**Hand-over after the visit: steering servo for the small car range**

The customer is a consumer brand that sells small radio-controlled cars and has them made under contract. It wants a micro position servo of the 9 g class, fitted in new cars and sold singly as a spare. Volume is 500,000 a year. It is a cheap product: price decides the order, and a failed servo is replaced whole.

**Must fit the existing cars**
- Bracket opening 23.5 x 12.6 mm, notched at one end for the lead. Two 2 mm screws on the centre line, 27.5 mm apart.
- Output axis 5.3 mm from the middle of the screws, toward the lead.
- No more than 18 mm below the mounting face, 33 mm high in all and 36 mm long over the mounting points.
- The brand's steering arms: 21-tooth, 4.8 mm spline, held by a 2 mm thread-forming screw.
- Three-way JR-pattern plug, supply in the middle, on at least 170 mm of lead.

**Must do**
- 90 degrees each way for pulses of 0.5 to 2.5 ms, centre at 1.5 ms.
- At 4.8 V: 0.13 N m stalled, 60 degrees in 0.1 s unloaded, and no more than 3 W drawn.
- Work at 0.05 N m, which is 0.33 kg on a 15 mm arm.
- Free play and dead band together within 3 degrees.
- No more than 12 g with lead and plug.

**Use**
- Short steering moves, with stalls of a few seconds when a wheel is jammed. Some cars run on 6 V, and a stall there mustn't break it.
- Dry running, indoors and out, 0 to 50 °C, in ordinary room humidity.

The maker is a general contract manufacturer with plastics moulding, a toolroom, presswork, turning, die casting, board assembly, printing and hand assembly lines. It buys motors, fasteners, cable sets, springs and electronic parts from volume suppliers.

---

**Torque against speed**

The steering needs 0.13 N m stalled and 600 degrees a second, which is 100 rpm. The bracket opening is 12.6 mm wide, so the motor has to be a small flat-sided one. A common brushed size is 8 x 10 x 12 mm: 0.8 mN m stalled and 30,000 rpm free at 4.8 V. If two thirds of its torque gets through the gears, stall asks for a ratio of at least 0.13 / (0.0008 x 0.667) = 244. But the board's bridge and the lead cut the stall current from 0.65 to 0.62 A, and 244:1 would then give 0.124 N m, nearly 5% too little. So the least ratio is 244 x 0.65 / 0.62 = 256. Speed allows at most 30,000 / 100 = 300, and that only without friction. I take 257:1. The motor then turns at 25,700 rpm at the required speed, 86% of free speed, and 14% of its stall torque is left for friction and acceleration.

On 6 V the stall rises to about 0.165 N m. That is the load case for everything behind the motor.

**Folding the gears into 12 mm**

A case 12 mm wide leaves 0.3 mm a side in the opening. With 0.8 mm walls round the gears, wheels can be 10 mm across, which gives centre distances of about 6 mm.

Three gear pairs would need about 6.36:1 each, say 7:45. At 6 mm centres that is module 0.231. The last wheel's teeth would carry 165 / 5.19 = 32 N. With a 4.2 mm face and a form factor of about 0.45, the root stress is 32 / (4.2 x 0.231 x 0.45) = 73 MPa, and acetal yields at 65. Four pairs let the last two be 7:23 at module 0.4. The force is then 165 / 4.6 = 36 N and the stress 36 / (4.2 x 0.4 x 0.45) = 48 MPa. The first two pairs are 9:47 at module 0.2 and 9:41 at module 0.24.

In a straight row, the centres add up to 5.6 + 6 + 6 + 6 = 23.6 mm. With the output where the bracket wants it, the motor would stand 18.3 mm from the middle, and the opening ends at 11.75. So I fold the train onto two axes. The first and third gears run on a fixed pin, and the second runs loose under the output gear on the output axis. The motor axis is then only 11.6 mm from the output.

Brass gears would be stronger, but the four gears hold about 600 mm³. That is 0.8 g in plastic and 5 g in brass, which would take a 9 g servo to 13 g. The second, third and output gears are acetal. The motor pinion and first gear are nylon, which swells by about 0.7% in room air. Over 5.6 mm that is 0.04 mm, and the press fit swells the pinion a little more, so I set the first wheel's teeth back by 0.05 mm.

**What the shafts lean on**

The position sensor is a potentiometer directly under the output. On an axis of its own it would need another gear pair, whose play would go straight into the reading. Its 9.5 mm body fits beside the motor. Its 1.4 mm brass spindle also steadies the output gear from below, while a 5 mm journal runs in the tower above. A wedged flat keys the two together without play. The track covers 210 degrees, and the stops lie 5 degrees beyond the 90 each way.

The last mesh loads each of its axes with 36 / cos 20° = 38 N in a 6 V stall. On the 1 mm gear pin, held at both ends, the lower end takes about 11 N at 7.2 mm from the mesh. That is 79 N mm, or 800 MPa, so the pin is hardened steel. Held by its lower end alone it would see 38 x 7.2 = 274 N mm, or 2,800 MPa, so the top case has a blind seat for its upper end. The spindle takes about 13 N in the deck, 4.9 mm below the output gear: 63 N mm, or about 235 MPa. Brass can bear that if it is drawn hard, which the potentiometer's order must still ask for, so I put it on the test list.

A push on the steering arm closes 0.1 mm onto the second gear and another 0.1 mm onto the deck. The spindle's tip still has 0.3 mm above it at the start, so the push ends in the deck, and only what the wedge's grip passes on reaches the potentiometer.

**Three mouldings and four screws**

A two-part case would need a loose plate between the gears and the motor, or would split the axes between two pieces. I use three: a middle case with a 0.9 mm deck that seats all three axes, a top case with tabs and tower, and a bottom cover. All are 30% glass-filled nylon. Like the gears, they are injection moulded: at 500,000 a year the moulds pay, and no moulding needs machining. In return, the case's walls need draft, mostly 0.5 degrees, and no feature may need a side core. In the middle case one half of the mould forms all three seats, so its halves can't shift the gear centres. I ask for 0.05 mm either way on these.

Lengthwise, the motor takes 8 mm, the potentiometer 9.5, the pin's boss and a partition 2.85 between them, and the ends the rest of 22.6. The motor hangs 12 mm below the deck, which leaves room for its solder tags above the floor and puts the base 16 mm below the mounting face.

Four 1 x 18 mm screws go up from the bottom through the cover and the middle case and reach 2.8 mm into the top case. Two of them pass the motor with 0.4 mm to spare, through the open corners of its pocket.

The control board lies under the potentiometer. The three-core lead leaves at the lower seam between two ridges 0.76 mm apart. They squeeze its 1 mm cores by a quarter and keep a pull off the solder. Motor, potentiometer, pin, screws and lead with plug are bought.

**Putting it together**

The pinion is pressed onto the motor. The lead, the potentiometer's wires and the motor's wires are soldered to the board on the bench. Motor and potentiometer go into the middle case from below, and the pin from above. The gears drop on in order, then the output gear with its lug midway between the stops, then grease and the top case. The motor's wires are soldered to its tags, the board is folded in, and the cover and screws close it. The screws come out again for rework in the factory; the user replaces the whole servo.

**Against the brief**

- Bracket: met for size and position. The body is 22.6 x 12 mm in an opening of 23.5 x 12.6, the holes are 27.5 mm apart and the axis is 5.3 mm off their middle. The holes are 2 mm like the screws, which leaves no clearance: the top case's must open to 2.2 mm, and that fit is to be tested.
- Envelope: met. 16 mm of 18 below the mounting face, 29.8 of 33 high, 32 of 36 over the tabs.
- Spline, screw, plug and lead: met in size. The lead is 200 mm long, for at least 170, with the supply in the middle; the spline's grip in the brand's arms is to be tested.
- Travel: to be tested. The stops and the track leave room for 90 degrees each way, but the controller has yet to show that it turns the pulses into them.
- Power: to be tested, as there is nothing to spare for the motor's tolerance. Bridge and lead cut the stall current from 0.65 to 0.62 A, and 4.8 x 0.62 = 2.98 W. The limit is 3 / 4.8 = 0.625 A, so the motor's order must cap its stall current to suit.
- Stall torque: to be tested. With the same loss, 0.0008 x 0.62 / 0.65 x 0.667 x 257 = 0.131 N m, which is under 1% to spare. I hold back the model's release until 0.13 N m has been measured, as the two thirds is a guess. If it falls short, the motor or the gears must change.
- Speed: to be tested. It depends on friction staying within that 14%, and on the run-up: at the free 700 degrees a second, 60 degrees take 0.086 s, which leaves 0.014 s to start from rest. The rotor's inertia may use all of that, and has to be worked out first.
- Work at 0.05 N m: to be tested for wear. It is 38% of the stall torque.
- Play and dead band: to be tested. The dead band is 9 µs, or 0.8 degrees, and I expect up to 2 degrees of play.
- Mass: to be weighed. 9 g is the class figure, not a weighed sum.
- Stall on 6 V: to be tested, the brass spindle included. The second gear's pinion has only 0.4 mm of rim round its bore, and I estimate 52 MPa there. Where one tip carries alone, the last two pairs can see 64 MPa, and acetal's 65 falls with heat. So the controller must limit the drive on 6 V, which isn't in the model yet.
- Stall time: to be tested. On 6 V, 0.77 A x 6 V = 4.6 W into 3 g of motor is about 3.4 K a second, so the controller halves the drive after 2 s.
- 0 to 50 °C and humidity: to be tested, the all-nylon first mesh above all.
- Volume: the processes suit it; the number of cavities is open.
- Price: not costed.

The price leaves some weak spots open. There is no slip clutch, so a crash loads the teeth directly; I have yet to ask the customer what it must survive. There are no seals. The motor pinion has about 0.25 mm of wall under its teeth; if it splits on the shaft, it must be brass. If every play and tolerance adds up, the gear centres can open far enough to lose continuous contact, so the core pins of the running bores are sized on the first samples, and must keep the opening under 0.09 mm.

design.py (build123d, millimetres) builds the pieces and their assembly, and ends with product, the parts list, where each made piece names the folder of its shop programs. Its other words: bodies: what moves as one, the first standing still; joins: how the copies of a body hold; joints: a tree, each at 0 in the pose drawn; couples: gears, screws, belts and cables; cables: drawn only; order: each copy with the way it comes from, and how far; show: about six seconds of the product at work; part_of: the larger machine; yearly: how many are made in a year; spec: the ratings, loads, sizes and flows of such a product; drives: what moves each axis; tools: tool points with their payload; tolerances: datums, sizes and fits that matter, by piece.

FILE: design.py
"""Micro RC servo, 9 g class: three-part case, four spur stages, potentiometer feedback, three-core lead.

The pieces are drawn in the servo's own frame: X along the case toward the lead, Y across it,
Z up the output shaft from the base."""

import math

from build123d import *


# Case
LENGTH = 22.6
WIDTH = 12
CORNER = 1
WALL, GEAR_WALL = 0.9, 0.8
ROOF = 1
DRAFT = 0.5
EDGE = 0.15
SEAM_Z = 5.5
TAB_Z = 16
SHOULDER_Z = 22.9
TOWER_Z = 27
TIP_Z = 29.8

SPAN = 32
TAB_T = 2.3
TAB_PITCH = 27.5
TAB_HOLE = 2
TAB_SLOT = 1
TAB_POCKET = (2.4, 2.8, 1.2)
TAB_POCKET_Y = 3.5

# Tower and shoulder
DRUM_D = 11.6
LOBE_D = 5.7
TOWER_DRAFT = 1
TOWER_EDGE = 0.3
WAIST_R = 0.4
PIP_D, PIP_H = 2.3, 0.15
BEVEL = 1
FIELD_X, FIELD = -6.9, (6.1, 10, 0.15)
DIMPLE_D, DIMPLE_DEPTH, NIB_D = 1.9, 0.3, 0.6

# Case screws
STEP, STEP_Z = 2.4, 0.8
SCREW_INSET = 1.35
SCREW_D, SCREW_L, SCREW_PITCH, SCREW_THREAD = 1, 18, 0.35, 4
HEAD_D, HEAD_H = 1.8, 0.5
SCREW_HOLE, PILOT_D, PILOT_DEPTH = 1.1, 0.85, 5.4
POST_R = 1.3
SCREWS = [(sx * (LENGTH / 2 - SCREW_INSET), sy * (WIDTH / 2 - SCREW_INSET)) for sx in (-1, 1) for sy in (-1, 1)]

# Gear train, motor first: module, pinion teeth, wheel teeth, profile shift, tip radii of pinion and wheel, wheel face
# In room air the contact ratios are 1.43, 1.38, 1.24 and 1.17, and stay over 1 until the centres open by 0.09 to 0.13.
# Stalled on 6 V, the roots of the last two stages bear under 50 MPa, and 64 if a tip alone carries; acetal yields at 65.
# Gear 2's pinion has a rim of 0.4 round the spindle, which backs it; with rim and notch it bears 52 MPa
STAGES = [
    (0.2, 9, 47, 0.75, 1.21, 4.82, 0.8),
    (0.24, 9, 41, 0.8, 1.46, 5.03, 1.2),
    (0.4, 7, 23, 0.6, 1.97, 4.8, 2.1),
    (0.4, 7, 23, 0.3, 1.91, 4.85, 4.2),
]
MODULE, PINION, WHEEL, SHIFT, PINION_TIP, WHEEL_TIP, FACE = zip(*STAGES)
CENTRES = [m * (p + w) / 2 for m, p, w in zip(MODULE, PINION, WHEEL)]
PRESSURE_ANGLE = 20
BACKLASH = 0.04  # off the wheels' teeth
SET_BACK = (0.05, 0, 0, 0)  # of the wheels' teeth, tip to root: the first stage is nylon, which swells, and its pinion grows on the shaft
PINION_ROOT = (0.2, 0.2, 1.1)  # tip clearance and height of the rounding, in modules, and its fullness
WHEEL_ROOT = (0.2, 0.8, 0.47)
OUTPUT_X = 5.3
PIN_X = OUTPUT_X - CENTRES[3]
MOTOR_X = PIN_X - CENTRES[0]
GEAR_1_Z, GEAR_2_Z, GEAR_3_Z, OUTPUT_Z = 15.8, 16.9, 18.4, 20.8
GEAR_3_TOP = 25.2
END_PLAY = 0.1
RUNNING = 0.05  # on the diameter
CLOSE = 0.04  # locating fits, on the diameter
PASSING = 0.2  # between what must neither rub nor be clamped
PIN_GRIP, PINION_GRIP, MOTOR_GRIP, POT_GRIP = 0.01, 0.03, 0.08, 0.08  # push fits, on the diameter
WEB = (3, 7, 0.2)  # recess under each wheel, which holds the gates' marks: inner and outer diameter, depth
PINION_Z, PINION_CAP = 15.5, 0.6  # the motor pinion's open end, and the thickness of its closed one
GATE_WELL = (1.2, 0.15)  # keeps a pin gate's mark below the face: diameter, depth
LEAD_IN = 0.3

# Output: 21-tooth, 4.8 mm spline of 9 g servo horns, with a pilot hole for their 2 mm screw
SPLINE_D, SPLINE_L = 4.8, 2.2
SPLINE_ROOT, SPLINE_TEETH = 4.4, 21
FLUTE_R, TIP_EDGE = 0.3, 0.5
JOURNAL_D, JOURNAL_TOP = 5, 27.4
HORN_HOLE = 1.6
HORN_DEPTH = 4.4
JOURNAL_PLAY = 0.1
BEARING_D, BEARING_Z = 6.4, 25.7
COLLAR_D = 5.9
RECESS = (3.2, 5.8, 2.2)  # inner and outer diameter, depth
OUTPUT_GATE_R = 3.8
ROUND_DEPTH, KEY_DEPTH, KEY_RELIEF = 2.2, 4, 0.3  # the spindle's bore: round, then flatted to its floor
KEY_PLAY, KEY_WEDGE = 0.02, 0.08
TRAVEL, OVERRUN = 90, 5  # degrees each way, commanded and on to the stops
LUG_ANGLE, STOP_ANGLE = 2 * 360 / WHEEL[3], 25

# Inside the case
ROOM_L, ROOM_W = LENGTH - 2 * WALL, WIDTH - 2 * WALL
DECK_UNDER = 14.6
DECK_TOP = DECK_UNDER + WALL
LIP_X, LIP_T, LIP_H = 6.8, 0.7, 0.5
REGISTER_PLAY = 0.05
SEAT_POSITION, BORE_BAND, JOURNAL_BAND = 0.1, [-0.03, 0.035], [-0.04, 0.04]
PINION_BAND = [-0.03, 0.03]
CEILING_Z, TOWER_CEILING_Z = SHOULDER_Z - ROOF, TOWER_Z - GEAR_WALL
DRUM_BORE, LOBE_BORE = 10.1, 4.2
PIN_D, PIN_L, PIN_Z = 1, 14, 12.3
PIN_BOSS_D, SPINDLE_BOSS_D = 2.4, 3
SEAT_H = 3
MOTOR_ROOM, SCREW_WAY = 0.3, 1.3  # the pocket over the can, and its corners' diameter round the screws, at the seam
CRUSH_D, CRUSH_Y = 0.8, 2
RIB = 0.8
RIBS_X = (0.4, 3.4, 7.2)
END_LUG_Y = 2.4
ROOT_R = 0.25

# Motor, flat-sided 8 x 10 x 12, with its end cap flush with the can
MOTOR_D, MOTOR_FLATS, MOTOR_L = 10, 8, 12
MOTOR_CAP = 2
MOTOR_BOSS_D, MOTOR_BOSS_H = 4, 0.7
MOTOR_SHAFT_D, MOTOR_SHAFT_L = 1, 2.8
KNURL_H, KNURL_L, KNURL_TEETH = 0.02, 1.4, 12
MOTOR_BORE, ARMATURE_D, ARMATURE_L = 6.6, 6.2, 6.5
MOTOR_TAG_Y, MOTOR_TAG = 3.2, (1, 0.3, 1.3)

# Potentiometer
POT_D, POT_H, POT_ANGLE = 9.5, 3.6, 210
SPINDLE_D, SPINDLE_FLAT = 1.4, 1.1
WIPER_D, WIPER_H = 5.4, 1.2
HOOK_Y, HOOK_W, HOOK_T, HOOK_ROOT, HOOK_NOSE, BARB = 4.4, 2, 0.5, 2.6, 0.9, 0.3
LATCH_PLAY = 0.15
WINDOW = HOOK_T + BARB + PASSING
KEYWAY_W, KEYWAY_DEPTH = 1.2, 0.8
WEDGE_ROOT, WEDGE_TIP = 1.3, 1  # the case's key, at the deck and where it enters the keyway
POT_TAG_X, POT_TAG_PITCH, POT_TAG = -3.8, 1.4, (1.5, 0.8, 0.2)
POT_TAG_DROP = 0.7

# Control board and wiring
BAY_X = MOTOR_X + MOTOR_FLATS / 2 + WALL
BOARD_Z, BOARD_T, BOARD_PLAY = 6, 0.8, 0.2
WIRE_PAD_X, LEAD_PAD_X, LEAD_PAD_PITCH = -0.1, 8.5, 1.27
WIRE_HOLE = 0.6
MOTOR_PADS = [(WIRE_PAD_X, side * MOTOR_TAG_Y) for side in (1, -1)]
POT_PADS = [(WIRE_PAD_X, k * POT_TAG_PITCH) for k in (1, 0, -1)]
LEAD_PADS = [(LEAD_PAD_X, k * LEAD_PAD_PITCH) for k in (1, 0, -1)]
WIRE_D, WIRE_BEND = 0.6, 2
POT_LOOP_X, POT_LOOP_R = 6.3, (2, 2.7, 3.4)
MOTOR_LOOP_X = (2.2, 3.2)

# The position loop, which the board's controller runs
PULSE_CENTRE, PULSE_SWING = 1500, 1000  # microseconds: at the middle, and from there to each end of the travel
FULL_DRIVE_ERROR = 6  # degrees off the demand from which the motor has the whole supply
LOOK_AHEAD_MS, SIGNAL_LOST_MS, STALL_MS = 8, 100, 2000

# Lead, with a JR-pattern plug: three sockets at 2.54 mm for 0.64 mm square pins
CORE_D = 1
RIDGE_R, RIDGE_BITE = 0.3, 0.12
PLUG = (14, 7.9, 2.6)
PLUG_PITCH, PLUG_CAVITY, PLUG_PIN = 2.54, 1.8, 0.64
CONTACT_L = 10
PLUG_AT = (-40, 26)

UP = (Align.CENTER, Align.CENTER, Align.MIN)
DOWN = (Align.CENTER, Align.CENTER, Align.MAX)


def level(z):
    return Plane.XY.offset(z)


def polar(radius, degrees):
    return radius * math.cos(math.radians(degrees)), radius * math.sin(math.radians(degrees))


def slope(height):
    """What the case's draft takes off a side over that height."""
    return height * math.tan(math.radians(DRAFT))


def edges_at(builder, z):
    """The edges at that height that the last feature left."""
    return builder.edges(Select.LAST).filter_by(Plane.XY).filter_by_position(Axis.Z, z - 0.01, z + 0.01)


def involute_teeth(stage, count, shift, thinning, tip_r, mate_tip_r, root, first):
    """Outline of a spur gear, its first tooth at the angle given. The gaps narrow to round roots, so the teeth stand on broad feet."""
    module, pressure = MODULE[stage], math.radians(PRESSURE_ANGLE)
    clearance, root_height, fullness = root
    base_r = module * count / 2 * math.cos(pressure)
    root_r = CENTRES[stage] - mate_tip_r - clearance * module
    foot_r = max(base_r, root_r + root_height * module)
    half_base = (math.pi / 2 + 2 * shift * math.tan(pressure) - thinning / module) / count + math.tan(pressure) - pressure
    flank = []
    for share in (0, 0.15, 0.4, 0.7, 1):
        radius = foot_r + share * (tip_r - foot_r)
        roll = math.acos(min(1, base_r / radius))
        flank.append((radius, math.degrees(half_base - math.tan(roll) + roll)))
    pitch, foot, tip = 360 / count, flank[0][1], flank[-1][1]
    gap = pitch / 2 - foot
    pull_r = (4 * root_r - polar(foot_r, gap)[0]) / (3 * polar(1, fullness * gap)[0])
    with BuildLine(mode=Mode.PRIVATE) as tooth:
        Spline(*[polar(r, -a) for r, a in flank])
        ThreePointArc(polar(tip_r, -tip), (tip_r, 0), polar(tip_r, tip))
        Spline(*[polar(r, a) for r, a in reversed(flank)])
        Bezier(polar(foot_r, foot), *[polar(pull_r, pitch / 2 + side * fullness * gap) for side in (-1, 1)], polar(foot_r, pitch - foot))
    with BuildSketch(mode=Mode.PRIVATE) as teeth:
        add(Face(Wire([edge.rotate(Axis.Z, first + k * pitch) for k in range(count) for edge in tooth.edges()])))
    return teeth.sketch


def pinion_teeth(stage, toward):
    """A stage's pinion, with a tooth toward its wheel."""
    return involute_teeth(stage, PINION[stage], SHIFT[stage], 0, PINION_TIP[stage], WHEEL_TIP[stage], PINION_ROOT, toward)


def wheel_teeth(stage, toward):
    """A stage's wheel, with a gap toward its pinion."""
    back = SET_BACK[stage]
    shift = -SHIFT[stage] - back / MODULE[stage]
    return involute_teeth(stage, WHEEL[stage], shift, BACKLASH, WHEEL_TIP[stage] - back, PINION_TIP[stage] + back, WHEEL_ROOT, toward + 180 / WHEEL[stage])


def sector(inner, outer, start, end):
    middle = (start + end) / 2
    with BuildSketch(mode=Mode.PRIVATE) as ring:
        with BuildLine():
            Line(polar(inner, start), polar(outer, start))
            ThreePointArc(polar(outer, start), polar(outer, middle), polar(outer, end))
            Line(polar(outer, end), polar(inner, end))
            ThreePointArc(polar(inner, end), polar(inner, middle), polar(inner, start))
        make_face()
    return ring.sketch


def corner_squares(radius):
    """Squares that reach in from the case's four corners, rounded about the screws."""
    reach = 2 * SCREW_INSET
    with BuildSketch(mode=Mode.PRIVATE) as squares:
        with Locations(*[(x + math.copysign(reach, x), y + math.copysign(reach, y)) for x, y in SCREWS]):
            RectangleRounded(2 * (reach + radius), 2 * (reach + radius), radius)
    return squares.sketch


def room_outline(inset=0):
    """The inside of the case, between its walls and its four screw posts."""
    posts = corner_squares(POST_R + inset)
    with BuildSketch(mode=Mode.PRIVATE) as room:
        Rectangle(ROOM_L - 2 * inset, ROOM_W - 2 * inset)
        add(posts, mode=Mode.SUBTRACT)
    return room.sketch


def bay_outline(inset=0):
    """The part of the room that takes the potentiometer and the board."""
    room = room_outline(inset)
    with BuildSketch(mode=Mode.PRIVATE) as bay:
        add(room)
        with Locations((BAY_X + inset, 0)):
            Rectangle(LENGTH, WIDTH, align=(Align.MAX, Align.CENTER), mode=Mode.SUBTRACT)
    return bay.sketch


def side_ribs(places, reach):
    """Pairs of ribs along the side walls, reaching out to that distance from the middle."""
    inner = ROOM_W / 2 - RIB
    with BuildSketch(mode=Mode.PRIVATE) as ribs:
        with Locations(*[(x, side * (inner + reach) / 2) for x in places for side in (-1, 1)]):
            Rectangle(RIB, reach - inner)
    return ribs.sketch


def cover_lugs(past):
    """Six lugs round the bay's edge, which end that far past the walls' inner faces."""
    sides = side_ribs((BAY_X + REGISTER_PLAY + RIB / 2, RIBS_X[-1]), ROOM_W / 2 + past)
    with BuildSketch(mode=Mode.PRIVATE) as lugs:
        add(sides)
        with Locations(*[(ROOM_L / 2 - RIB, side * END_LUG_Y) for side in (-1, 1)]):
            Rectangle(RIB + past, RIB, align=(Align.MIN, Align.CENTER))
    return lugs.sketch


def keyhole(drum, lobe):
    """The drum round the output and the lobe round the gear pin, blended at the waist."""
    to_drum, to_lobe = drum / 2 + WAIST_R, lobe / 2 + WAIST_R
    along = (CENTRES[3] ** 2 + to_lobe**2 - to_drum**2) / (2 * CENTRES[3])
    waist = Vector(PIN_X + along, math.sqrt(to_lobe**2 - along**2))
    on_drum = waist + (Vector(OUTPUT_X, 0) - waist) * (WAIST_R / to_drum)
    on_lobe = waist + (Vector(PIN_X, 0) - waist) * (WAIST_R / to_lobe)
    off_drum, off_lobe = Vector(on_drum.X, -on_drum.Y), Vector(on_lobe.X, -on_lobe.Y)
    with BuildSketch(mode=Mode.PRIVATE) as outline:
        with BuildLine():
            ThreePointArc(off_drum, (OUTPUT_X + drum / 2, 0), on_drum)
            RadiusArc(on_drum, on_lobe, WAIST_R)
            ThreePointArc(on_lobe, (PIN_X - lobe / 2, 0), off_lobe)
            RadiusArc(off_lobe, off_drum, WAIST_R)
        make_face()
    return outline.sketch


def motor_outline():
    with BuildSketch(mode=Mode.PRIVATE) as outline:
        Circle(MOTOR_D / 2)
        Rectangle(MOTOR_FLATS, 2 * MOTOR_D, mode=Mode.INTERSECT)
    return outline.sketch


def motor_pocket(grow=0):
    """The motor's room in the middle case and the cover. Two screws pass through its outer corners, 0.4 clear of the can."""
    with BuildSketch(mode=Mode.PRIVATE) as pocket:
        with Locations((MOTOR_X, 0)):
            RectangleRounded(MOTOR_FLATS + MOTOR_ROOM + grow, MOTOR_D + MOTOR_ROOM + grow, WALL / 2)
        with Locations(*SCREWS[:2]):
            Circle((SCREW_WAY + grow) / 2)
    return pocket.sketch


def lead_notch():
    """Half of it lies in the cover and half in the middle case."""
    with BuildSketch(Plane.YZ.offset(ROOM_L / 2 - WALL / 2), mode=Mode.PRIVATE) as notch:
        with Locations((0, SEAM_Z)):
            SlotCenterToCenter(2 * CORE_D, CORE_D)
    return notch.sketch


def lead_ridge(side):
    """Lies across the notch, above (1) or below (-1) the lead. The two squeeze it by a quarter, and take its pull off the solder."""
    with BuildSketch(Plane.XZ, mode=Mode.PRIVATE) as ridge:
        with Locations(((LENGTH - WALL) / 2, SEAM_Z + side * (CORE_D / 2 - RIDGE_BITE + RIDGE_R))):
            Circle(RIDGE_R)
    return ridge.sketch


def make_top_case():
    stop_z = OUTPUT_Z + FACE[3] + END_PLAY + PASSING
    stop_from = TRAVEL + OVERRUN + LUG_ANGLE / 2
    with BuildPart() as case:
        # Tabs, and the gear housing with its bevelled end
        with BuildSketch(level(TAB_Z)):
            RectangleRounded(SPAN, WIDTH, CORNER)
        extrude(amount=TAB_T, taper=DRAFT)
        fillet(case.edges().group_by(Axis.Z)[-1], EDGE)
        with BuildSketch(level(TAB_Z)):
            RectangleRounded(LENGTH, WIDTH, CORNER)
        extrude(amount=SHOULDER_Z - TAB_Z, taper=DRAFT)
        fillet(case.edges().group_by(Axis.Z)[-1], EDGE)
        with BuildSketch(Plane.XZ):
            with Locations((-LENGTH / 2, SHOULDER_Z)):
                Polygon((BEVEL + 1, 1), (-1, 1), (-1, -BEVEL - 1), align=None)
        extrude(amount=WIDTH, both=True, mode=Mode.SUBTRACT)

        # Keyhole tower, with a pip over the gear pin
        extrude(level(SHOULDER_Z - EDGE) * keyhole(DRUM_D, LOBE_D), TOWER_Z - SHOULDER_Z + EDGE, taper=TOWER_DRAFT)
        fillet(case.edges().group_by(Axis.Z)[-1], TOWER_EDGE)
        with Locations((PIN_X, 0, TOWER_Z)):
            Cone(PIP_D / 2, (PIP_D - PIP_H) / 2, PIP_H, align=UP)

        # Label field and its dimple, which is only a mark: the gate lies at the end of a tab
        with BuildSketch(level(SHOULDER_Z)):
            with Locations((FIELD_X, 0)):
                RectangleRounded(*FIELD[:2], 2 * EDGE)
        extrude(amount=-FIELD[2], mode=Mode.SUBTRACT)
        with Locations((FIELD_X, 0, SHOULDER_Z - FIELD[2] - DIMPLE_DEPTH)):
            Cone(DIMPLE_D / 2 - EDGE, DIMPLE_D / 2, DIMPLE_DEPTH, align=UP, mode=Mode.SUBTRACT)
            Cone(NIB_D / 2, NIB_D / 3, DIMPLE_DEPTH - 0.1, align=UP)

        # Slotted holes, and pockets under the tabs
        with BuildSketch(level(TAB_Z)):
            with GridLocations(TAB_PITCH, 0, 2, 1):
                Circle(TAB_HOLE / 2)
            with GridLocations(SPAN, 0, 2, 1):
                Rectangle(SPAN - TAB_PITCH, TAB_SLOT)
        extrude(amount=TAB_T, mode=Mode.SUBTRACT)
        with BuildSketch(level(TAB_Z + TAB_POCKET[2])):
            with GridLocations(TAB_PITCH, 2 * TAB_POCKET_Y, 2, 2):
                RectangleRounded(*TAB_POCKET[:2], WALL / 2)
        extrude(amount=-TAB_POCKET[2], taper=-TOWER_DRAFT, mode=Mode.SUBTRACT)

        # Gear room
        extrude(level(TAB_Z) * room_outline(GEAR_WALL - WALL), CEILING_Z - TAB_Z, taper=DRAFT, mode=Mode.SUBTRACT)
        fillet(edges_at(case, CEILING_Z), ROOT_R)
        extrude(level(CEILING_Z - LEAD_IN) * keyhole(DRUM_BORE, LOBE_BORE), TOWER_CEILING_Z - CEILING_Z + LEAD_IN, taper=DRAFT, mode=Mode.SUBTRACT)
        fillet(edges_at(case, TOWER_CEILING_Z), ROOT_R)
        with BuildSketch(Plane.XZ):
            with Locations((GEAR_WALL - LENGTH / 2, CEILING_Z)):
                Polygon((0, 0), (0, -BEVEL / 2), (BEVEL / 2, 0), align=None)
        extrude(amount=WIDTH / 2 - GEAR_WALL, both=True)
        with Locations((FIELD_X, 0, CEILING_Z)):
            Cone(DIMPLE_D / 2, DIMPLE_D / 2 + WALL / 2, FIELD[2] + DIMPLE_DEPTH, align=DOWN)

        # Two stops for the output's lug
        for start in (stop_from, -stop_from - STOP_ANGLE):
            stop = sector(COLLAR_D / 2 + PASSING, DRUM_BORE / 2 + EDGE, start, start + STOP_ANGLE)
            extrude(Pos(OUTPUT_X, 0, stop_z) * stop, TOWER_CEILING_Z - stop_z)

        # Bearing of the output, and the seat of the gear pin
        bearing_r = (JOURNAL_D + JOURNAL_PLAY) / 2
        with Locations((OUTPUT_X, 0, BEARING_Z)):
            Cylinder(BEARING_D / 2, TOWER_CEILING_Z - BEARING_Z, align=UP)
            Cylinder(bearing_r, TOWER_Z - BEARING_Z, align=UP, mode=Mode.SUBTRACT)
            Cone(bearing_r + EDGE, bearing_r, LEAD_IN, align=UP, mode=Mode.SUBTRACT)
        seat_z = GEAR_3_TOP + END_PLAY
        with Locations((PIN_X, 0, seat_z)):
            Cylinder(PIN_BOSS_D / 2, TOWER_CEILING_Z - seat_z, align=UP)
            Cylinder((PIN_D + CLOSE) / 2, PIN_Z + PIN_L + EDGE - seat_z, align=UP, mode=Mode.SUBTRACT)
            Cone((PIN_D + CLOSE + LEAD_IN) / 2, (PIN_D + CLOSE) / 2, LEAD_IN, align=UP, mode=Mode.SUBTRACT)

        # Pilot holes, in which the case screws form their threads
        with Locations(*[(x, y, TAB_Z) for x, y in SCREWS]):
            Cylinder(PILOT_D / 2, PILOT_DEPTH, align=UP, mode=Mode.SUBTRACT)
            Cone(SCREW_HOLE / 2, PILOT_D / 2, SCREW_PITCH, align=UP, mode=Mode.SUBTRACT)
    return case.part


def make_middle_case():
    height = TAB_Z - SEAM_Z
    seat_z = DECK_UNDER - SEAT_H
    ledge_z = BOARD_Z + BOARD_T + PASSING
    with BuildPart() as case:
        with BuildSketch(level(SEAM_Z)):
            RectangleRounded(LENGTH, WIDTH, CORNER)
        extrude(amount=height, taper=DRAFT)

        # The deck lies below the seam; a lip round each of its ends is the register of the top case
        extrude(level(DECK_TOP) * room_outline(), TAB_Z - DECK_TOP, mode=Mode.SUBTRACT)
        outside, inside = room_outline(GEAR_WALL - WALL + REGISTER_PLAY), room_outline(GEAR_WALL - WALL + REGISTER_PLAY + LIP_T)
        with BuildSketch(level(DECK_TOP)):
            add(outside)
            add(inside, mode=Mode.SUBTRACT)
            Rectangle(2 * LIP_X, WIDTH, mode=Mode.SUBTRACT)
        extrude(amount=TAB_Z + LIP_H - DECK_TOP)
        chamfer(case.edges().group_by(Axis.Z)[-1], EDGE)

        # Motor pocket. The deck's hole centres the motor, and four pointed ribs crush on its flats
        extrude(level(SEAM_Z) * motor_pocket(), DECK_UNDER - SEAM_Z, taper=DRAFT, mode=Mode.SUBTRACT)
        with Locations((MOTOR_X, 0, seat_z)):
            with GridLocations(MOTOR_FLATS - MOTOR_GRIP + CRUSH_D, 2 * CRUSH_Y, 2, 2):
                Cylinder(CRUSH_D / 2, SEAT_H, align=UP)
                Cone(CRUSH_D / 4, CRUSH_D / 2, CRUSH_D, align=DOWN)

        # Bay, with ribs that stop the board and grip the potentiometer, and the gear pin's boss
        extrude(level(SEAM_Z) * bay_outline(), DECK_UNDER - SEAM_Z, taper=DRAFT, mode=Mode.SUBTRACT)
        fillet(edges_at(case, DECK_UNDER), ROOT_R)
        ribs = side_ribs(RIBS_X, ROOM_W / 2 + EDGE)
        with BuildSketch(level(DECK_UNDER)):
            add(ribs)
            with Locations((OUTPUT_X, 0)):
                Circle((POT_D - POT_GRIP) / 2, mode=Mode.SUBTRACT)
        extrude(amount=ledge_z - DECK_UNDER, taper=DRAFT)
        with BuildSketch(level(seat_z)):
            with Locations((PIN_X, 0)):
                RectangleRounded(PIN_BOSS_D, PIN_BOSS_D, ROOT_R)
        extrude(amount=SEAT_H)

        # A key on the end wall wedges into the potentiometer's keyway: the body goes in one way only, and has no play to turn in
        with BuildSketch(Plane.YZ.offset(ROOM_L / 2)):
            Polygon((-WEDGE_TIP / 2, seat_z), (WEDGE_TIP / 2, seat_z), (WEDGE_ROOT / 2, DECK_UNDER), (-WEDGE_ROOT / 2, DECK_UNDER), align=None)
        extrude(amount=OUTPUT_X + POT_D / 2 - KEYWAY_DEPTH + PASSING - ROOM_L / 2)

        # Windows for the potentiometer's hooks
        with Locations((OUTPUT_X, 0, DECK_UNDER)):
            with GridLocations(0, 2 * HOOK_Y - WINDOW, 1, 2):
                Box(HOOK_W + LATCH_PLAY, WINDOW, DECK_TOP - DECK_UNDER, align=UP, mode=Mode.SUBTRACT)

        # Bosses under gears 1 and 2; the taller one is relieved round gear 1
        with BuildSketch(level(DECK_TOP)):
            with Locations((OUTPUT_X, 0)):
                Circle(SPINDLE_BOSS_D / 2)
            with Locations((PIN_X, 0)):
                Circle(WHEEL_TIP[0] + PASSING, mode=Mode.SUBTRACT)
        extrude(amount=GEAR_2_Z - END_PLAY - DECK_TOP)
        with Locations((PIN_X, 0, DECK_TOP)):
            Cylinder(PIN_BOSS_D / 2, GEAR_1_Z - END_PLAY - DECK_TOP, align=UP)

        # Seats of the three axes
        with Locations((MOTOR_X, 0, DECK_UNDER)):
            Cylinder((MOTOR_BOSS_D + CLOSE) / 2, DECK_TOP - DECK_UNDER, align=UP, mode=Mode.SUBTRACT)
            Cone((MOTOR_BOSS_D + CLOSE + LEAD_IN) / 2, (MOTOR_BOSS_D + CLOSE) / 2, LEAD_IN, align=UP, mode=Mode.SUBTRACT)
        with Locations((PIN_X, 0, PIN_Z)):
            Cylinder((PIN_D - PIN_GRIP) / 2, GEAR_1_Z - PIN_Z, align=UP, mode=Mode.SUBTRACT)
        with Locations((PIN_X, 0, GEAR_1_Z - END_PLAY)):
            Cone((PIN_D - PIN_GRIP) / 2, (PIN_D - PIN_GRIP + LEAD_IN) / 2, LEAD_IN, align=DOWN, mode=Mode.SUBTRACT)
        with Locations((OUTPUT_X, 0, DECK_UNDER)):
            Cylinder((SPINDLE_D + RUNNING) / 2, GEAR_2_Z - DECK_UNDER, align=UP, mode=Mode.SUBTRACT)
            Cone((SPINDLE_D + RUNNING) / 2 + LEAD_IN, (SPINDLE_D + RUNNING) / 2, LEAD_IN, align=UP, mode=Mode.SUBTRACT)

        # Screw holes: over the motor's pocket through the deck only, in the bay's posts cored from both ends
        with Locations(*[(x, y, DECK_UNDER) for x, y in SCREWS[:2]]):
            Cone(SCREW_WAY / 2 - slope(DECK_UNDER - SEAM_Z), SCREW_HOLE / 2, TAB_Z - DECK_UNDER, align=UP, mode=Mode.SUBTRACT)
        with Locations(*[(x, y, SEAM_Z + height / 2) for x, y in SCREWS[2:]]):
            Cone(SCREW_HOLE / 2, SCREW_HOLE / 2 + slope(height / 2), height / 2, align=UP, mode=Mode.SUBTRACT)
            Cone(SCREW_HOLE / 2 + slope(height / 2), SCREW_HOLE / 2, height / 2, align=DOWN, mode=Mode.SUBTRACT)

        extrude(lead_notch(), 2 * WALL, mode=Mode.SUBTRACT)
        extrude(lead_ridge(1), 2 * CORE_D, both=True)
    return case.part


def make_bottom_cover():
    motor_z = DECK_UNDER - MOTOR_L - PASSING
    with BuildPart() as cover:
        with BuildSketch(level(SEAM_Z)):
            RectangleRounded(LENGTH, WIDTH, CORNER)
        extrude(amount=-SEAM_Z, taper=DRAFT)
        fillet(cover.edges().group_by(Axis.Z)[0], EDGE)
        extrude(level(SEAM_Z) * room_outline(), ROOF - SEAM_Z, taper=DRAFT, mode=Mode.SUBTRACT)
        fillet(edges_at(cover, ROOF), ROOT_R)

        # Stepped corners for the screw heads, and the floor that rises over them
        rise, room = corner_squares(STEP - SCREW_INSET + WALL), room_outline(-EDGE)
        with BuildSketch(level(ROOF)):
            add(rise)
            add(room, mode=Mode.INTERSECT)
        extrude(amount=STEP_Z)
        extrude(corner_squares(STEP - SCREW_INSET), STEP_Z, mode=Mode.SUBTRACT)

        # The motor's pocket goes on down to that floor
        extrude(level(SEAM_Z) * motor_pocket(), ROOF + STEP_Z - SEAM_Z, taper=DRAFT, mode=Mode.SUBTRACT)

        # Lugs enter the bay, locate the cover and carry the board
        extrude(level(ROOF) * cover_lugs(2 * EDGE), SEAM_Z - ROOF, taper=DRAFT)
        extrude(level(SEAM_Z) * cover_lugs(-REGISTER_PLAY / 2), BOARD_Z - SEAM_Z, taper=10 * TOWER_DRAFT)

        # Two ribs stop the motor from leaving its seat
        with BuildSketch(level(ROOF)):
            with Locations((MOTOR_X, 0)):
                with GridLocations(MOTOR_FLATS - RIB, 0, 2, 1):
                    Rectangle(2 * RIB, RIB)
        extrude(amount=motor_z - ROOF)

        with Locations(*[(x, y, STEP_Z) for x, y in SCREWS]):
            Cone(SCREW_HOLE / 2, SCREW_HOLE / 2 + slope(SEAM_Z), SEAM_Z - STEP_Z, align=UP, mode=Mode.SUBTRACT)
        Cone(GATE_WELL[0] / 2 + GATE_WELL[1], GATE_WELL[0] / 2, GATE_WELL[1], align=UP, mode=Mode.SUBTRACT)

        extrude(lead_notch(), 2 * WALL, mode=Mode.SUBTRACT)
        extrude(lead_ridge(-1), 2 * CORE_D, both=True)
    return cover.part


def make_motor_pinion():
    """Closed at the top: that end ties the thin rim together, takes the gate on the axis, and stops on the shaft's end."""
    bore, depth = MOTOR_SHAFT_D - PINION_GRIP, DECK_UNDER + MOTOR_SHAFT_L - PINION_Z
    with BuildPart() as pinion:
        extrude(pinion_teeth(0, 0), depth + PINION_CAP)
        Cylinder(bore / 2, depth, align=UP, mode=Mode.SUBTRACT)
        Cone((bore + LEAD_IN / 2) / 2, bore / 2, LEAD_IN, align=UP, mode=Mode.SUBTRACT)
        with Locations((0, 0, depth + PINION_CAP)):
            Cone(GATE_WELL[0] / 2 - GATE_WELL[1], GATE_WELL[0] / 2, GATE_WELL[1], align=DOWN, mode=Mode.SUBTRACT)
    return pinion.part


def compound_gear(stage, height, axle, wheel_toward, pinion_toward):
    """The wheel of one stage under the pinion of the next, loose on its axle."""
    bore = axle + RUNNING
    with BuildPart() as gear:
        extrude(wheel_teeth(stage, wheel_toward), FACE[stage])
        extrude(pinion_teeth(stage + 1, pinion_toward), height)
        with BuildSketch(Plane.XZ):
            with Locations(((WEB[0] + WEB[1]) / 4, 0)):
                Trapezoid((WEB[1] - WEB[0]) / 2, WEB[2], 30, align=(Align.CENTER, Align.MIN))
        revolve(axis=Axis.Z, mode=Mode.SUBTRACT)
        Hole(bore / 2)
        Cone((bore + LEAD_IN) / 2, bore / 2, LEAD_IN, align=UP, mode=Mode.SUBTRACT)
    return gear.part


def make_first_gear():
    return compound_gear(0, GEAR_3_Z - END_PLAY - GEAR_1_Z, PIN_D, 180, 0)


def make_second_gear():
    return compound_gear(1, OUTPUT_Z - END_PLAY - GEAR_2_Z, SPINDLE_D, 180, 180)


def make_third_gear():
    return compound_gear(2, GEAR_3_TOP - GEAR_3_Z, PIN_D, 0, 0)


def make_output_gear():
    height = TIP_Z - OUTPUT_Z
    with BuildPart() as gear:
        # Spline, and the journal that shows above the tower
        Cylinder(SPLINE_D / 2, height, align=UP)
        fillet(gear.edges().group_by(Axis.Z)[-1], TIP_EDGE)
        with BuildSketch(level(height)):
            with PolarLocations(SPLINE_ROOT / 2 + FLUTE_R, SPLINE_TEETH):
                Circle(FLUTE_R)
        extrude(amount=-SPLINE_L, mode=Mode.SUBTRACT)
        Cylinder(JOURNAL_D / 2, JOURNAL_TOP - EDGE - OUTPUT_Z, align=UP)
        with Locations((0, 0, JOURNAL_TOP - OUTPUT_Z)):
            Cone(JOURNAL_D / 2, SPLINE_D / 2, EDGE, align=DOWN)

        # Wheel, thrust collar, and the stop lug on three teeth that never come into mesh
        extrude(wheel_teeth(3, 180), FACE[3])
        Cylinder(COLLAR_D / 2, BEARING_Z - END_PLAY - OUTPUT_Z, align=UP)
        fillet(edges_at(gear, FACE[3]).filter_by(lambda edge: edge.is_closed), ROOT_R)
        extrude(sector(BEARING_D / 2 + PASSING, WHEEL_TIP[3], -LUG_ANGLE / 2, LUG_ANGLE / 2), TOWER_CEILING_Z - END_PLAY - EDGE - OUTPUT_Z)
        with Locations((OUTPUT_GATE_R, 0)):
            Cone(GATE_WELL[0] / 2 + GATE_WELL[1], GATE_WELL[0] / 2, GATE_WELL[1], align=UP, mode=Mode.SUBTRACT)
        with BuildSketch(Plane.XZ) as recess:
            with Locations(((RECESS[0] + RECESS[1]) / 4, 0)):
                Trapezoid((RECESS[1] - RECESS[0]) / 2, RECESS[2], 90 - 2 * TOWER_DRAFT, align=(Align.CENTER, Align.MIN))
            fillet(recess.vertices().group_by(Axis.Y)[-1], 2 * ROOT_R)
        revolve(axis=Axis.Z, mode=Mode.SUBTRACT)

        # The spindle steadies the gear with its full round section, and is keyed only beyond that, by a flat that wedges out the play.
        # The bore is deep enough that a push on the horn goes through gear 2 to the deck, past the potentiometer
        Cylinder((SPINDLE_D + KEY_PLAY) / 2, KEY_DEPTH, align=UP, mode=Mode.SUBTRACT)
        with BuildSketch(Plane.XZ):
            with Locations((SPINDLE_FLAT - SPINDLE_D / 2, 0)):
                Polygon((KEY_WEDGE, ROUND_DEPTH), (SPINDLE_D / 2, ROUND_DEPTH), (SPINDLE_D / 2, KEY_DEPTH), (-KEY_WEDGE, KEY_DEPTH), align=None)
        extrude(amount=SPINDLE_D / 2, both=True)
        Cone((SPINDLE_D + KEY_PLAY + LEAD_IN) / 2, (SPINDLE_D + KEY_PLAY) / 2, LEAD_IN, align=UP, mode=Mode.SUBTRACT)

        # Hole for the horn's screw
        with Locations((0, 0, height)):
            CounterSinkHole(HORN_HOLE / 2, HORN_HOLE / 2 + EDGE, HORN_DEPTH, 90)
    return gear.part


def make_gear_pin():
    with BuildPart() as pin:
        Cylinder(PIN_D / 2, PIN_L, align=UP)
        chamfer(pin.edges().filter_by(GeomType.CIRCLE), PIN_D / 10)
    return pin.part


def make_case_screw():
    with BuildPart() as screw:
        Cylinder(HEAD_D / 2, HEAD_H, align=UP)
        fillet(screw.edges().group_by(Axis.Z)[-1], 0.6 * HEAD_H)
        Cylinder(SCREW_D / 2, SCREW_L, align=DOWN)
        chamfer(screw.edges().group_by(Axis.Z)[0], SCREW_D / 4)
        with BuildSketch(level(HEAD_H)):
            Rectangle(SCREW_D, SCREW_D / 4)
            Rectangle(SCREW_D / 4, SCREW_D)
        extrude(amount=-0.7 * HEAD_H, mode=Mode.SUBTRACT)
    return screw.part


def make_motor():
    with BuildPart() as motor:
        extrude(motor_outline(), MOTOR_CAP - MOTOR_L)
        fillet(motor.edges().group_by(Axis.Z)[-1], LEAD_IN)
        Cylinder(MOTOR_BOSS_D / 2, MOTOR_BOSS_H, align=UP)
        with Locations((0, 0, -ROOF)):
            Cylinder(MOTOR_BORE / 2, MOTOR_L, align=DOWN, mode=Mode.SUBTRACT)
        Hole((MOTOR_SHAFT_D + CLOSE) / 2)
    return motor.part


def make_motor_end_cap():
    with BuildPart() as cap:
        extrude(motor_outline(), MOTOR_CAP)
        Cylinder(MOTOR_BOSS_D / 2 - LEAD_IN, MOTOR_BOSS_H, align=DOWN)
        Cylinder((MOTOR_SHAFT_D + CLOSE) / 2, MOTOR_CAP, align=UP, mode=Mode.SUBTRACT)
        with GridLocations(0, 2 * MOTOR_TAG_Y, 1, 2):
            Box(*MOTOR_TAG, align=DOWN)
    return cap.part


def make_motor_rotor():
    top = -ROOF - END_PLAY
    with BuildPart() as rotor:
        with Locations((0, 0, MOTOR_SHAFT_L)):
            Cylinder(MOTOR_SHAFT_D / 2, MOTOR_SHAFT_L + MOTOR_L - END_PLAY, align=DOWN)
        chamfer(rotor.edges().filter_by(GeomType.CIRCLE), EDGE)
        # The fine straight knurl keys the pinion's bore
        with BuildSketch(level(MOTOR_SHAFT_L - LEAD_IN)):
            with PolarLocations(MOTOR_SHAFT_D / 2 - KNURL_H, KNURL_TEETH):
                RegularPolygon(2 * KNURL_H, 4)
        extrude(amount=-KNURL_L)
        with Locations((0, 0, top)):
            Cylinder(MOTOR_SHAFT_D, MOTOR_L - MOTOR_CAP + top - END_PLAY, align=DOWN)
        with BuildSketch(level(top - LEAD_IN)):
            Circle(ARMATURE_D / 2)
            with PolarLocations(ARMATURE_D / 2, 3):
                Rectangle(ARMATURE_D / 2, ARMATURE_D / 8, mode=Mode.SUBTRACT)
        extrude(amount=-ARMATURE_L)
    return rotor.part


def make_potentiometer():
    catch = DECK_TOP - DECK_UNDER + LATCH_PLAY
    with BuildPart() as pot:
        Cylinder(POT_D / 2, POT_H, align=DOWN)
        chamfer(pot.edges().group_by(Axis.Z)[-1], LEAD_IN)
        with Locations((0, 0, -ROOF)):
            Cylinder(WIPER_D / 2 + LEAD_IN, WIPER_H + END_PLAY, align=DOWN, mode=Mode.SUBTRACT)
        Hole((SPINDLE_D + CLOSE) / 2)
        # Two hooks, each in a notch of the rim, snap through the deck; the keyway clocks the body
        with GridLocations(0, 2 * (HOOK_Y - WINDOW) + POT_H, 1, 2):
            Box(HOOK_W + 2 * LEAD_IN, POT_H, HOOK_ROOT, align=DOWN, mode=Mode.SUBTRACT)
        with BuildSketch(Plane.YZ):
            Polygon((HOOK_Y - HOOK_T, -HOOK_ROOT), (HOOK_Y, -HOOK_ROOT), (HOOK_Y, catch), (HOOK_Y + BARB, catch),
                    (HOOK_Y - EDGE, catch + HOOK_NOSE), (HOOK_Y - HOOK_T, catch + HOOK_NOSE), align=None)
            mirror(about=Plane.YZ)
        extrude(amount=HOOK_W / 2, both=True)
        with Locations((POT_D / 2, 0)):
            Box(2 * KEYWAY_DEPTH, KEYWAY_W, POT_H, align=DOWN, mode=Mode.SUBTRACT)
        # Three solder tags, folded flat
        with Locations((POT_TAG_X, 0, -POT_H)):
            with GridLocations(0, POT_TAG_PITCH, 1, 3):
                Box(POT_TAG[2], POT_TAG[1], POT_TAG_DROP, align=(Align.MIN, Align.CENTER, Align.MAX))
        with Locations((POT_TAG_X, 0, -POT_H - POT_TAG_DROP)):
            with GridLocations(0, POT_TAG_PITCH, 1, 3):
                Box(*POT_TAG, align=(Align.MIN, Align.CENTER, Align.CENTER))
    return pot.part


def make_potentiometer_spindle():
    shoulder = OUTPUT_Z + ROUND_DEPTH - KEY_RELIEF - DECK_UNDER
    with BuildPart() as spindle:
        with Locations((0, 0, shoulder)):
            Cylinder(SPINDLE_D / 2, shoulder + POT_H, align=DOWN)
        with BuildSketch(level(shoulder)):
            Circle(SPINDLE_D / 2)
            with Locations((SPINDLE_FLAT - SPINDLE_D / 2, 0)):
                Rectangle(SPINDLE_D, SPINDLE_D, align=(Align.MIN, Align.CENTER), mode=Mode.SUBTRACT)
        extrude(amount=KEY_DEPTH - ROUND_DEPTH)
        chamfer(spindle.edges().group_by(Axis.Z)[-1], EDGE)
        with Locations((0, 0, -ROOF - END_PLAY / 2)):
            Cylinder(WIPER_D / 2, WIPER_H, align=DOWN)
    return spindle.part


def make_control_board():
    with BuildPart() as board:
        extrude(bay_outline(BOARD_PLAY), BOARD_T)
        with Locations(*MOTOR_PADS, *POT_PADS, *LEAD_PADS):
            Hole(WIRE_HOLE / 2)
    return board.part


def make_plug_housing():
    length, width, height = PLUG
    with BuildPart() as housing:
        Box(length, width, height, align=(Align.MIN, Align.CENTER, Align.CENTER))
        chamfer(housing.edges().filter_by(Axis.X).group_by(Axis.Z)[-1], 2 * LEAD_IN)
        with GridLocations(0, PLUG_PITCH, 1, 3):
            Box(length - ROOF, PLUG_CAVITY, PLUG_CAVITY, align=(Align.MIN, Align.CENTER, Align.CENTER), mode=Mode.SUBTRACT)
            Box(length, 1.5 * PLUG_PIN, 1.5 * PLUG_PIN, align=(Align.MIN, Align.CENTER, Align.CENTER), mode=Mode.SUBTRACT)
        with Locations((0.65 * length, 0, 0)):
            with GridLocations(0, PLUG_PITCH, 1, 3):
                Box(length / 4, PLUG_CAVITY - 2 * LEAD_IN, height, align=UP, mode=Mode.SUBTRACT)
    return housing.part


def make_plug_contact():
    with BuildPart() as contact:
        with BuildSketch(Plane.YZ):
            Rectangle(PLUG_CAVITY, PLUG_CAVITY)
            Rectangle(PLUG_PIN, PLUG_PIN, mode=Mode.SUBTRACT)
        extrude(amount=-0.6 * CONTACT_L)
        with BuildSketch(Plane.YZ.offset(-0.6 * CONTACT_L)):
            Circle(CORE_D / 2 + EDGE)
        extrude(amount=-0.4 * CONTACT_L)
    return contact.part


LYING = Location((0, 0, WIDTH / 2), (90, 0, 0))
PLUG_PLACE = Location((*PLUG_AT, PLUG[2] / 2), (0, 0, 90))


def at(x, y, z):
    return [x, -z, y + WIDTH / 2]


SHAFTWARD, BASEWARD, LEADWARD, MOTORWARD = [0, -1, 0], [0, 1, 0], [1, 0, 0], [-1, 0, 0]

# The lead's middle line outside the case: x, y, z, its heading, and how far the ribbon has rolled from on edge to flat
LEAD_WAY = [
    (13, -SEAM_Z, WIDTH / 2, 0, 0),
    (19.8, -7.4, 6, -33, 0),
    (26, -14.6, 5.7, -56, 0),
    (32.5, -30, 4.4, -80, 0),
    (28.5, -42.8, 3.4, -142, 10),
    (17.8, -46.8, 3, -171, 20),
    (4, -51.6, 3, -152, 20),
    (-14, -59, 2.2, -178, 20),
    (-34, -49, 1.7, -236, 20),
    (PLUG_AT[0], -24, 1.5, -270, 25),
    (PLUG_AT[0], PLUG_AT[1] - 14, PLUG[2] / 2, -270, 90),
]


def lead_core(k):
    """One core of the lead, from its pad under the board to its contact in the plug."""
    way = [
        (at(LEAD_PAD_X, k * LEAD_PAD_PITCH, SEAM_Z), LEADWARD),
        (at(ROOM_L / 2, k * CORE_D, SEAM_Z), LEADWARD),
    ]
    for x, y, z, heading, roll in LEAD_WAY:
        up, aside = polar(k * CORE_D, roll)
        dx, dy = polar(aside, heading + 90)
        way.append(([x + dx, y + dy, z + up], [*polar(1, heading), 0]))
    for depth in (0, PLUG[0] - ROOF - CONTACT_L):
        way.append(([PLUG_AT[0] - k * PLUG_PITCH, PLUG_AT[1] + depth, PLUG[2] / 2], [0, 1, 0]))
    return [["case", point, heading] for point, heading in way]


def looped_wire(tag, hole, centre_x, radius, turn):
    """From a tag round a loop of slack about (centre_x, 0), to the left (1) or right (-1), and square into its hole in the board."""

    def heading_to_loop(point, side):
        dx, dy = centre_x - point[0], -point[1]
        return math.degrees(math.atan2(dy, dx) - side * math.asin(radius / math.hypot(dx, dy)))

    def way(x, y, z, heading, climb=0):
        dx, dy = polar(1 / math.hypot(1, climb), heading)
        return ["case", at(x, y, z), [dx, -climb / math.hypot(1, climb), dy]]

    out, back = heading_to_loop(tag, turn), heading_to_loop(hole, -turn) + turn * 180
    bend_z = hole[2] + math.copysign(WIRE_BEND, tag[2] - hole[2])
    rise, arc = bend_z - tag[2], radius * math.radians(abs(back - out))
    points = [way(*tag, out)]
    for share in (0, 0.25, 0.5, 0.75, 1):
        heading = out + share * (back - out)
        dx, dy = polar(radius, heading - turn * 90)
        points.append(way(centre_x + dx, dy, tag[2] + rise * share**2 * (3 - 2 * share), heading, 6 * share * (1 - share) * rise / arc))
    dx, dy = polar(WIRE_BEND, back)
    points.append(way(hole[0] - dx, hole[1] - dy, bend_z, back))
    return [*points, ["case", at(*hole), SHAFTWARD if hole[2] > tag[2] else BASEWARD]]


def motor_wire(x, y, centre_x):
    """About 23 mm long, folded into the cover."""
    tag = (MOTOR_X + MOTOR_TAG[0] / 2, -y, DECK_UNDER - MOTOR_L - MOTOR_TAG[2] + WIRE_D)
    return looped_wire(tag, (x, y, BOARD_Z), centre_x, MOTOR_TAG_Y, math.copysign(1, y))


def pot_wire(x, y, radius):
    """About 21 mm long, folded between the potentiometer and the board."""
    tag = (OUTPUT_X + POT_TAG_X + POT_TAG[0], -y, DECK_UNDER - POT_H - POT_TAG_DROP)
    return looped_wire(tag, (x, y, BOARD_Z + BOARD_T), POT_LOOP_X, radius, -1)


def hinge(name, moves, x, z, **more):
    return {"name": name, "type": "hinge", "on": "case", "moves": moves, "at": at(x, 0, z), "axis": SHAFTWARD, **more}

MOTOR = "brushed DC motor 8 x 10 x 12 mm, 4.8 V, 0.65 A and 0.8 mN m stalled, 30000 rpm, knurled 1 mm shaft"
POT = f"rotary potentiometer 5 kohm, {POT_ANGLE} degrees, {POT_D} mm snap-in body with keyway, {SPINDLE_D} mm spindle with flatted end"
LEAD = "servo lead 3 x 28 AWG, 200 mm, with JR plug 3 A"

if __name__ == "__main__":
    screw, contact = make_case_screw(), make_plug_contact()
    assembly = Compound(children=[
        LYING * make_middle_case(),  # Middle case-1
        LYING * make_top_case(),  # Top case-1
        LYING * make_bottom_cover(),  # Bottom cover-1
        *[LYING * Location((x, y, STEP_Z), (180, 0, 0)) * screw for x, y in SCREWS],  # Case screw
        LYING * Pos(MOTOR_X, 0, DECK_UNDER) * make_motor(),  # Motor-1
        LYING * Pos(MOTOR_X, 0, DECK_UNDER - MOTOR_L) * make_motor_end_cap(),  # Motor end cap-1
        LYING * Pos(MOTOR_X, 0, DECK_UNDER) * make_motor_rotor(),  # Motor rotor-1
        LYING * Pos(MOTOR_X, 0, PINION_Z) * make_motor_pinion(),  # Motor pinion-1
        LYING * Pos(PIN_X, 0, PIN_Z) * make_gear_pin(),  # Gear pin-1
        LYING * Pos(PIN_X, 0, GEAR_1_Z) * make_first_gear(),  # First gear-1
        LYING * Pos(OUTPUT_X, 0, GEAR_2_Z) * make_second_gear(),  # Second gear-1
        LYING * Pos(PIN_X, 0, GEAR_3_Z) * make_third_gear(),  # Third gear-1
        LYING * Pos(OUTPUT_X, 0, OUTPUT_Z) * make_output_gear(),  # Output gear-1
        LYING * Pos(OUTPUT_X, 0, DECK_UNDER) * make_potentiometer(),  # Potentiometer-1
        LYING * Pos(OUTPUT_X, 0, DECK_UNDER) * make_potentiometer_spindle(),  # Potentiometer spindle-1
        LYING * Pos(0, 0, BOARD_Z) * make_control_board(),  # Control board-1
        PLUG_PLACE * make_plug_housing(),  # Plug-1
        *[PLUG_PLACE * Pos(PLUG[0] - ROOF, k * PLUG_PITCH, 0) * contact for k in (-1, 0, 1)],  # Plug contact
    ])

product = {
    "name": "Micro RC servo, 9 g class",
    "yearly": 500000,
    "pieces": {
        "Middle case": {"folder": "middle_case", "material": "PA6-GF30", "finish": "black plastic"},
        "Top case": {"folder": "top_case", "material": "PA6-GF30", "finish": "black plastic"},
        "Bottom cover": {"folder": "bottom_cover", "material": "PA6-GF30", "finish": "black plastic"},
        "Motor pinion": {"folder": "motor_pinion", "material": "PA6", "finish": "white plastic"},
        "First gear": {"folder": "first_gear", "material": "PA6", "finish": "white plastic"},
        "Second gear": {"folder": "second_gear", "material": "acetal (POM)", "finish": "white plastic"},
        "Third gear": {"folder": "third_gear", "material": "acetal (POM)", "finish": "white plastic"},
        "Output gear": {"folder": "output_gear", "material": "acetal (POM)", "finish": "white plastic"},
        "Control board": {"folder": "control_board", "material": "FR4", "finish": "green plastic"},
        "Gear pin": {"bought": f"hardened dowel pin DIN 6325 {PIN_D} m6 x {PIN_L}", "material": "bearing steel 100Cr6", "finish": "steel", "grams": 0.09},
        "Case screw": {"bought": f"thread-forming micro screw {SCREW_D} x {SCREW_L}, cross-recessed pan head", "material": "steel", "finish": "nickel", "grams": 0.11,
                       "threads": [{"male": True, "d": SCREW_D, "pitch": -SCREW_PITCH, "from": [0, 0, SCREW_THREAD - SCREW_L], "to": [0, 0, -SCREW_L]}]},
        "Motor": {"bought": MOTOR, "material": "steel", "finish": "zinc steel", "grams": 1.9},
        "Motor end cap": {"bought": MOTOR, "material": "PA6", "finish": "black plastic", "grams": 0.2},
        "Motor rotor": {"bought": MOTOR, "material": "steel", "finish": "steel", "grams": 0.9},
        "Potentiometer": {"bought": POT, "material": "PA6", "finish": "black plastic", "grams": 0.45},
        "Potentiometer spindle": {"bought": POT, "material": "brass", "finish": "brass", "grams": 0.25},
        "Plug": {"bought": LEAD, "material": "PA6", "finish": "black plastic", "grams": 0.2},
        "Plug contact": {"bought": LEAD, "material": "brass", "finish": "brass", "grams": 0.06},
    },
    "bodies": {
        "case": ["Middle case-1"],
        "output": ["Output gear-1", "Potentiometer spindle-1"],
        "third gear": ["Third gear-1"],
        "second gear": ["Second gear-1"],
        "first gear": ["First gear-1"],
        "rotor": ["Motor rotor-1", "Motor pinion-1"],
    },
    # The push fits of motor and pin only steady them: deck and cover shut the motor in, and two blind seats the pin.
    # The pinion is pressed over the shaft's knurl.
    # Not listed: the grip of ribs and key on the potentiometer, the wedge's on its spindle, the solder, and the grease on teeth and axles
    "joins": [
        ["Motor-1", "Middle case-1", "press"],
        ["Potentiometer-1", "Middle case-1", "snap"],
        ["Gear pin-1", "Middle case-1", "press"],
        ["Motor pinion-1", "Motor rotor-1", "press"],
    ],
    "joints": [
        # The range is the controller's; the lug meets its stops 5 degrees further on
        hinge("output", "output", OUTPUT_X, TOWER_CEILING_Z, range=[-TRAVEL, TRAVEL]),
        hinge("third gear", "third gear", PIN_X, GEAR_3_Z),
        hinge("second gear", "second gear", OUTPUT_X, GEAR_2_Z),  # it runs on the spindle, which turns with the output
        hinge("first gear", "first gear", PIN_X, GEAR_1_Z),
        hinge("rotor", "rotor", MOTOR_X, DECK_UNDER),
    ],
    "couples": [
        {"follows": "third gear", "drive": "output", "ratio": -WHEEL[3] / PINION[3], "between": ["Third gear-1", "Output gear-1"]},
        {"follows": "second gear", "drive": "third gear", "ratio": -WHEEL[2] / PINION[2], "between": ["Second gear-1", "Third gear-1"]},
        {"follows": "first gear", "drive": "second gear", "ratio": -WHEEL[1] / PINION[1], "between": ["First gear-1", "Second gear-1"]},
        {"follows": "rotor", "drive": "first gear", "ratio": -WHEEL[0] / PINION[0], "between": ["Motor pinion-1", "First gear-1"]},
    ],
    # At 257:1, of whose torque two thirds reach the output, and with 4.8 V at the plug.
    # It is for intermittent duty, and bears a stall for seconds only
    "drives": [{"joint": "output", "by": ["Motor-1", "Motor rotor-1"], "rated": 0.05, "peak": 0.13, "speed": 600, "brake": False}],
    # The rated load hangs on a horn, 15 mm off the axis; the horn is the user's, so it is stated at the spline
    "tools": [{"on": "Output gear-1", "at": at(OUTPUT_X, 0, TIP_Z), "payload_kg": 0.33}],
    # Supply, 4.8 to 6 V and 0.62 to 0.77 A stalled, from the receiver: red and brown cores to the board's bridge U2 and regulator U3.
    # Logic, 3.3 V and 3 mA, from U3: controller U1, the bridge's inputs and the potentiometer's track.
    # Demand: pulses of 0.5 to 2.5 ms on the orange core, through R1 to U1.
    # Motor: U2's two outputs (1.8 A), by two wires to the tags on the end cap.
    # Potentiometer: three wires from its tags; the middle one takes the wiper to U1's analogue input.
    # Loop: once a millisecond U1 compares demand and wiper, and pulses U2 by the error less the way that the output will still run.
    # Its dead band is 9 microseconds; it limits the demand to the travel, halves the drive in a long stall, and goes slack without pulses.
    # There is no brake, fan, fuse or stop button: the receiver's switch cuts the supply.
    "cables": [
        {"d": CORE_D, "finish": "#f58a2c plastic", "through": lead_core(1)},
        {"d": CORE_D, "finish": "#dc2a1e plastic", "through": lead_core(0)},
        {"d": CORE_D, "finish": "#5e2f24 plastic", "through": lead_core(-1)},
        *[{"d": WIRE_D, "finish": f"{colour} plastic", "through": motor_wire(*pad, x)} for colour, pad, x in zip(("red", "black"), MOTOR_PADS, MOTOR_LOOP_X)],
        *[{"d": WIRE_D, "finish": f"{colour} plastic", "through": pot_wire(*pad, r)} for colour, pad, r in zip(("red", "white", "black"), POT_PADS, POT_LOOP_R)],
    ],
    "order": [
        {"put": ["Middle case-1"]},
        {"group": "motor", "steps": [
            {"put": ["Motor-1", "Motor end cap-1", "Motor rotor-1"]},
            {"put": ["Motor pinion-1"], "from": SHAFTWARD, "travel": 5},
        ]},
        {"put": ["@motor"], "from": BASEWARD, "travel": 18},
        # The potentiometer, the lead and the motor's wires are soldered to the board on the bench; the board hangs beside the case meanwhile
        {"put": ["Potentiometer-1", "Potentiometer spindle-1"], "from": BASEWARD, "travel": 20},
        {"put": ["Gear pin-1"], "from": SHAFTWARD, "travel": 6},
        {"put": ["First gear-1"], "from": SHAFTWARD, "travel": 17},
        {"put": ["Second gear-1"], "from": SHAFTWARD, "travel": 21},
        {"put": ["Third gear-1"], "from": SHAFTWARD, "travel": 26},
        {"put": ["Output gear-1"], "from": SHAFTWARD, "travel": 32},
        {"put": ["Top case-1"], "from": SHAFTWARD, "travel": 50},
        # The motor's wires are soldered to its tags, which stand out of the case; then the board is folded in, and can be lifted out again.
        {"put": ["Control board-1"], "from": BASEWARD, "travel": 25},
        {"put": ["Plug-1", "Plug contact-1", "Plug contact-2", "Plug contact-3"], "from": [0, 0, 1], "travel": 15},
        {"put": ["Bottom cover-1"], "from": BASEWARD, "travel": 36},
        {"put": [f"Case screw-{k + 1}" for k in range(len(SCREWS))], "from": BASEWARD, "travel": 58},
    ],
    "show": [
        {"move": {"output": TRAVEL}, "seconds": 1.2},
        {"move": {"output": -TRAVEL}, "seconds": 2},
        {"move": {"output": TRAVEL / 2}, "seconds": 1.4},
        {"move": {"output": -TRAVEL / 3}, "seconds": 0.8},
        {"move": {"output": 0}, "seconds": 0.6},
    ],
    # In each case part the seats of the axes stand in one half of the mould, which holds the gears' centre distances.
    # In the middle case both distances are measured from the gear pin's seat, which lies between the other two.
    # The core pins of the running bores are sized on the first samples
    "tolerances": {
        "Middle case": {"datums": [[0, WIDTH / 2 - WALL / 2, TAB_Z], [PIN_X, 0, DECK_UNDER - SEAT_H / 2]],
                        "features": [{"at": [OUTPUT_X, 0, DECK_TOP], "size": BORE_BAND, "position": SEAT_POSITION},
                                     {"at": [MOTOR_X, 0, DECK_UNDER + MOTOR_BOSS_H], "position": SEAT_POSITION}]},
        "Top case": {"datums": [[0, WIDTH / 2 - WALL / 2, TAB_Z], [OUTPUT_X, 0, TOWER_Z - ROOF / 2]],
                     "features": [{"at": [OUTPUT_X, 0, TOWER_Z - ROOF / 2], "size": JOURNAL_BAND},
                                  {"at": [PIN_X, 0, TOWER_CEILING_Z], "position": SEAT_POSITION}]},
        **{gear: {"features": [{"at": [0, 0, 1], "size": BORE_BAND}]} for gear in ("First gear", "Second gear", "Third gear")},
        "Motor pinion": {"features": [{"at": [0, 0, 1], "size": PINION_BAND}]},
        "Output gear": {"features": [{"at": [JOURNAL_D / 2, 0, TOWER_Z - ROOF / 2 - OUTPUT_Z], "size": JOURNAL_BAND},
                                     {"at": [0, 0, ROUND_DEPTH / 2], "size": BORE_BAND}]},
    },
    "part_of": "radio-controlled car",
    "spec": {
        "grams": 9, "volts": 4.8, "watts": 3,
        "mates": [["Top case-1", f"holes {TAB_PITCH}"]],
        "loads": [{"joint": "output", "newton_metres": 0.165}],  # stalled on 6 V
    },
}
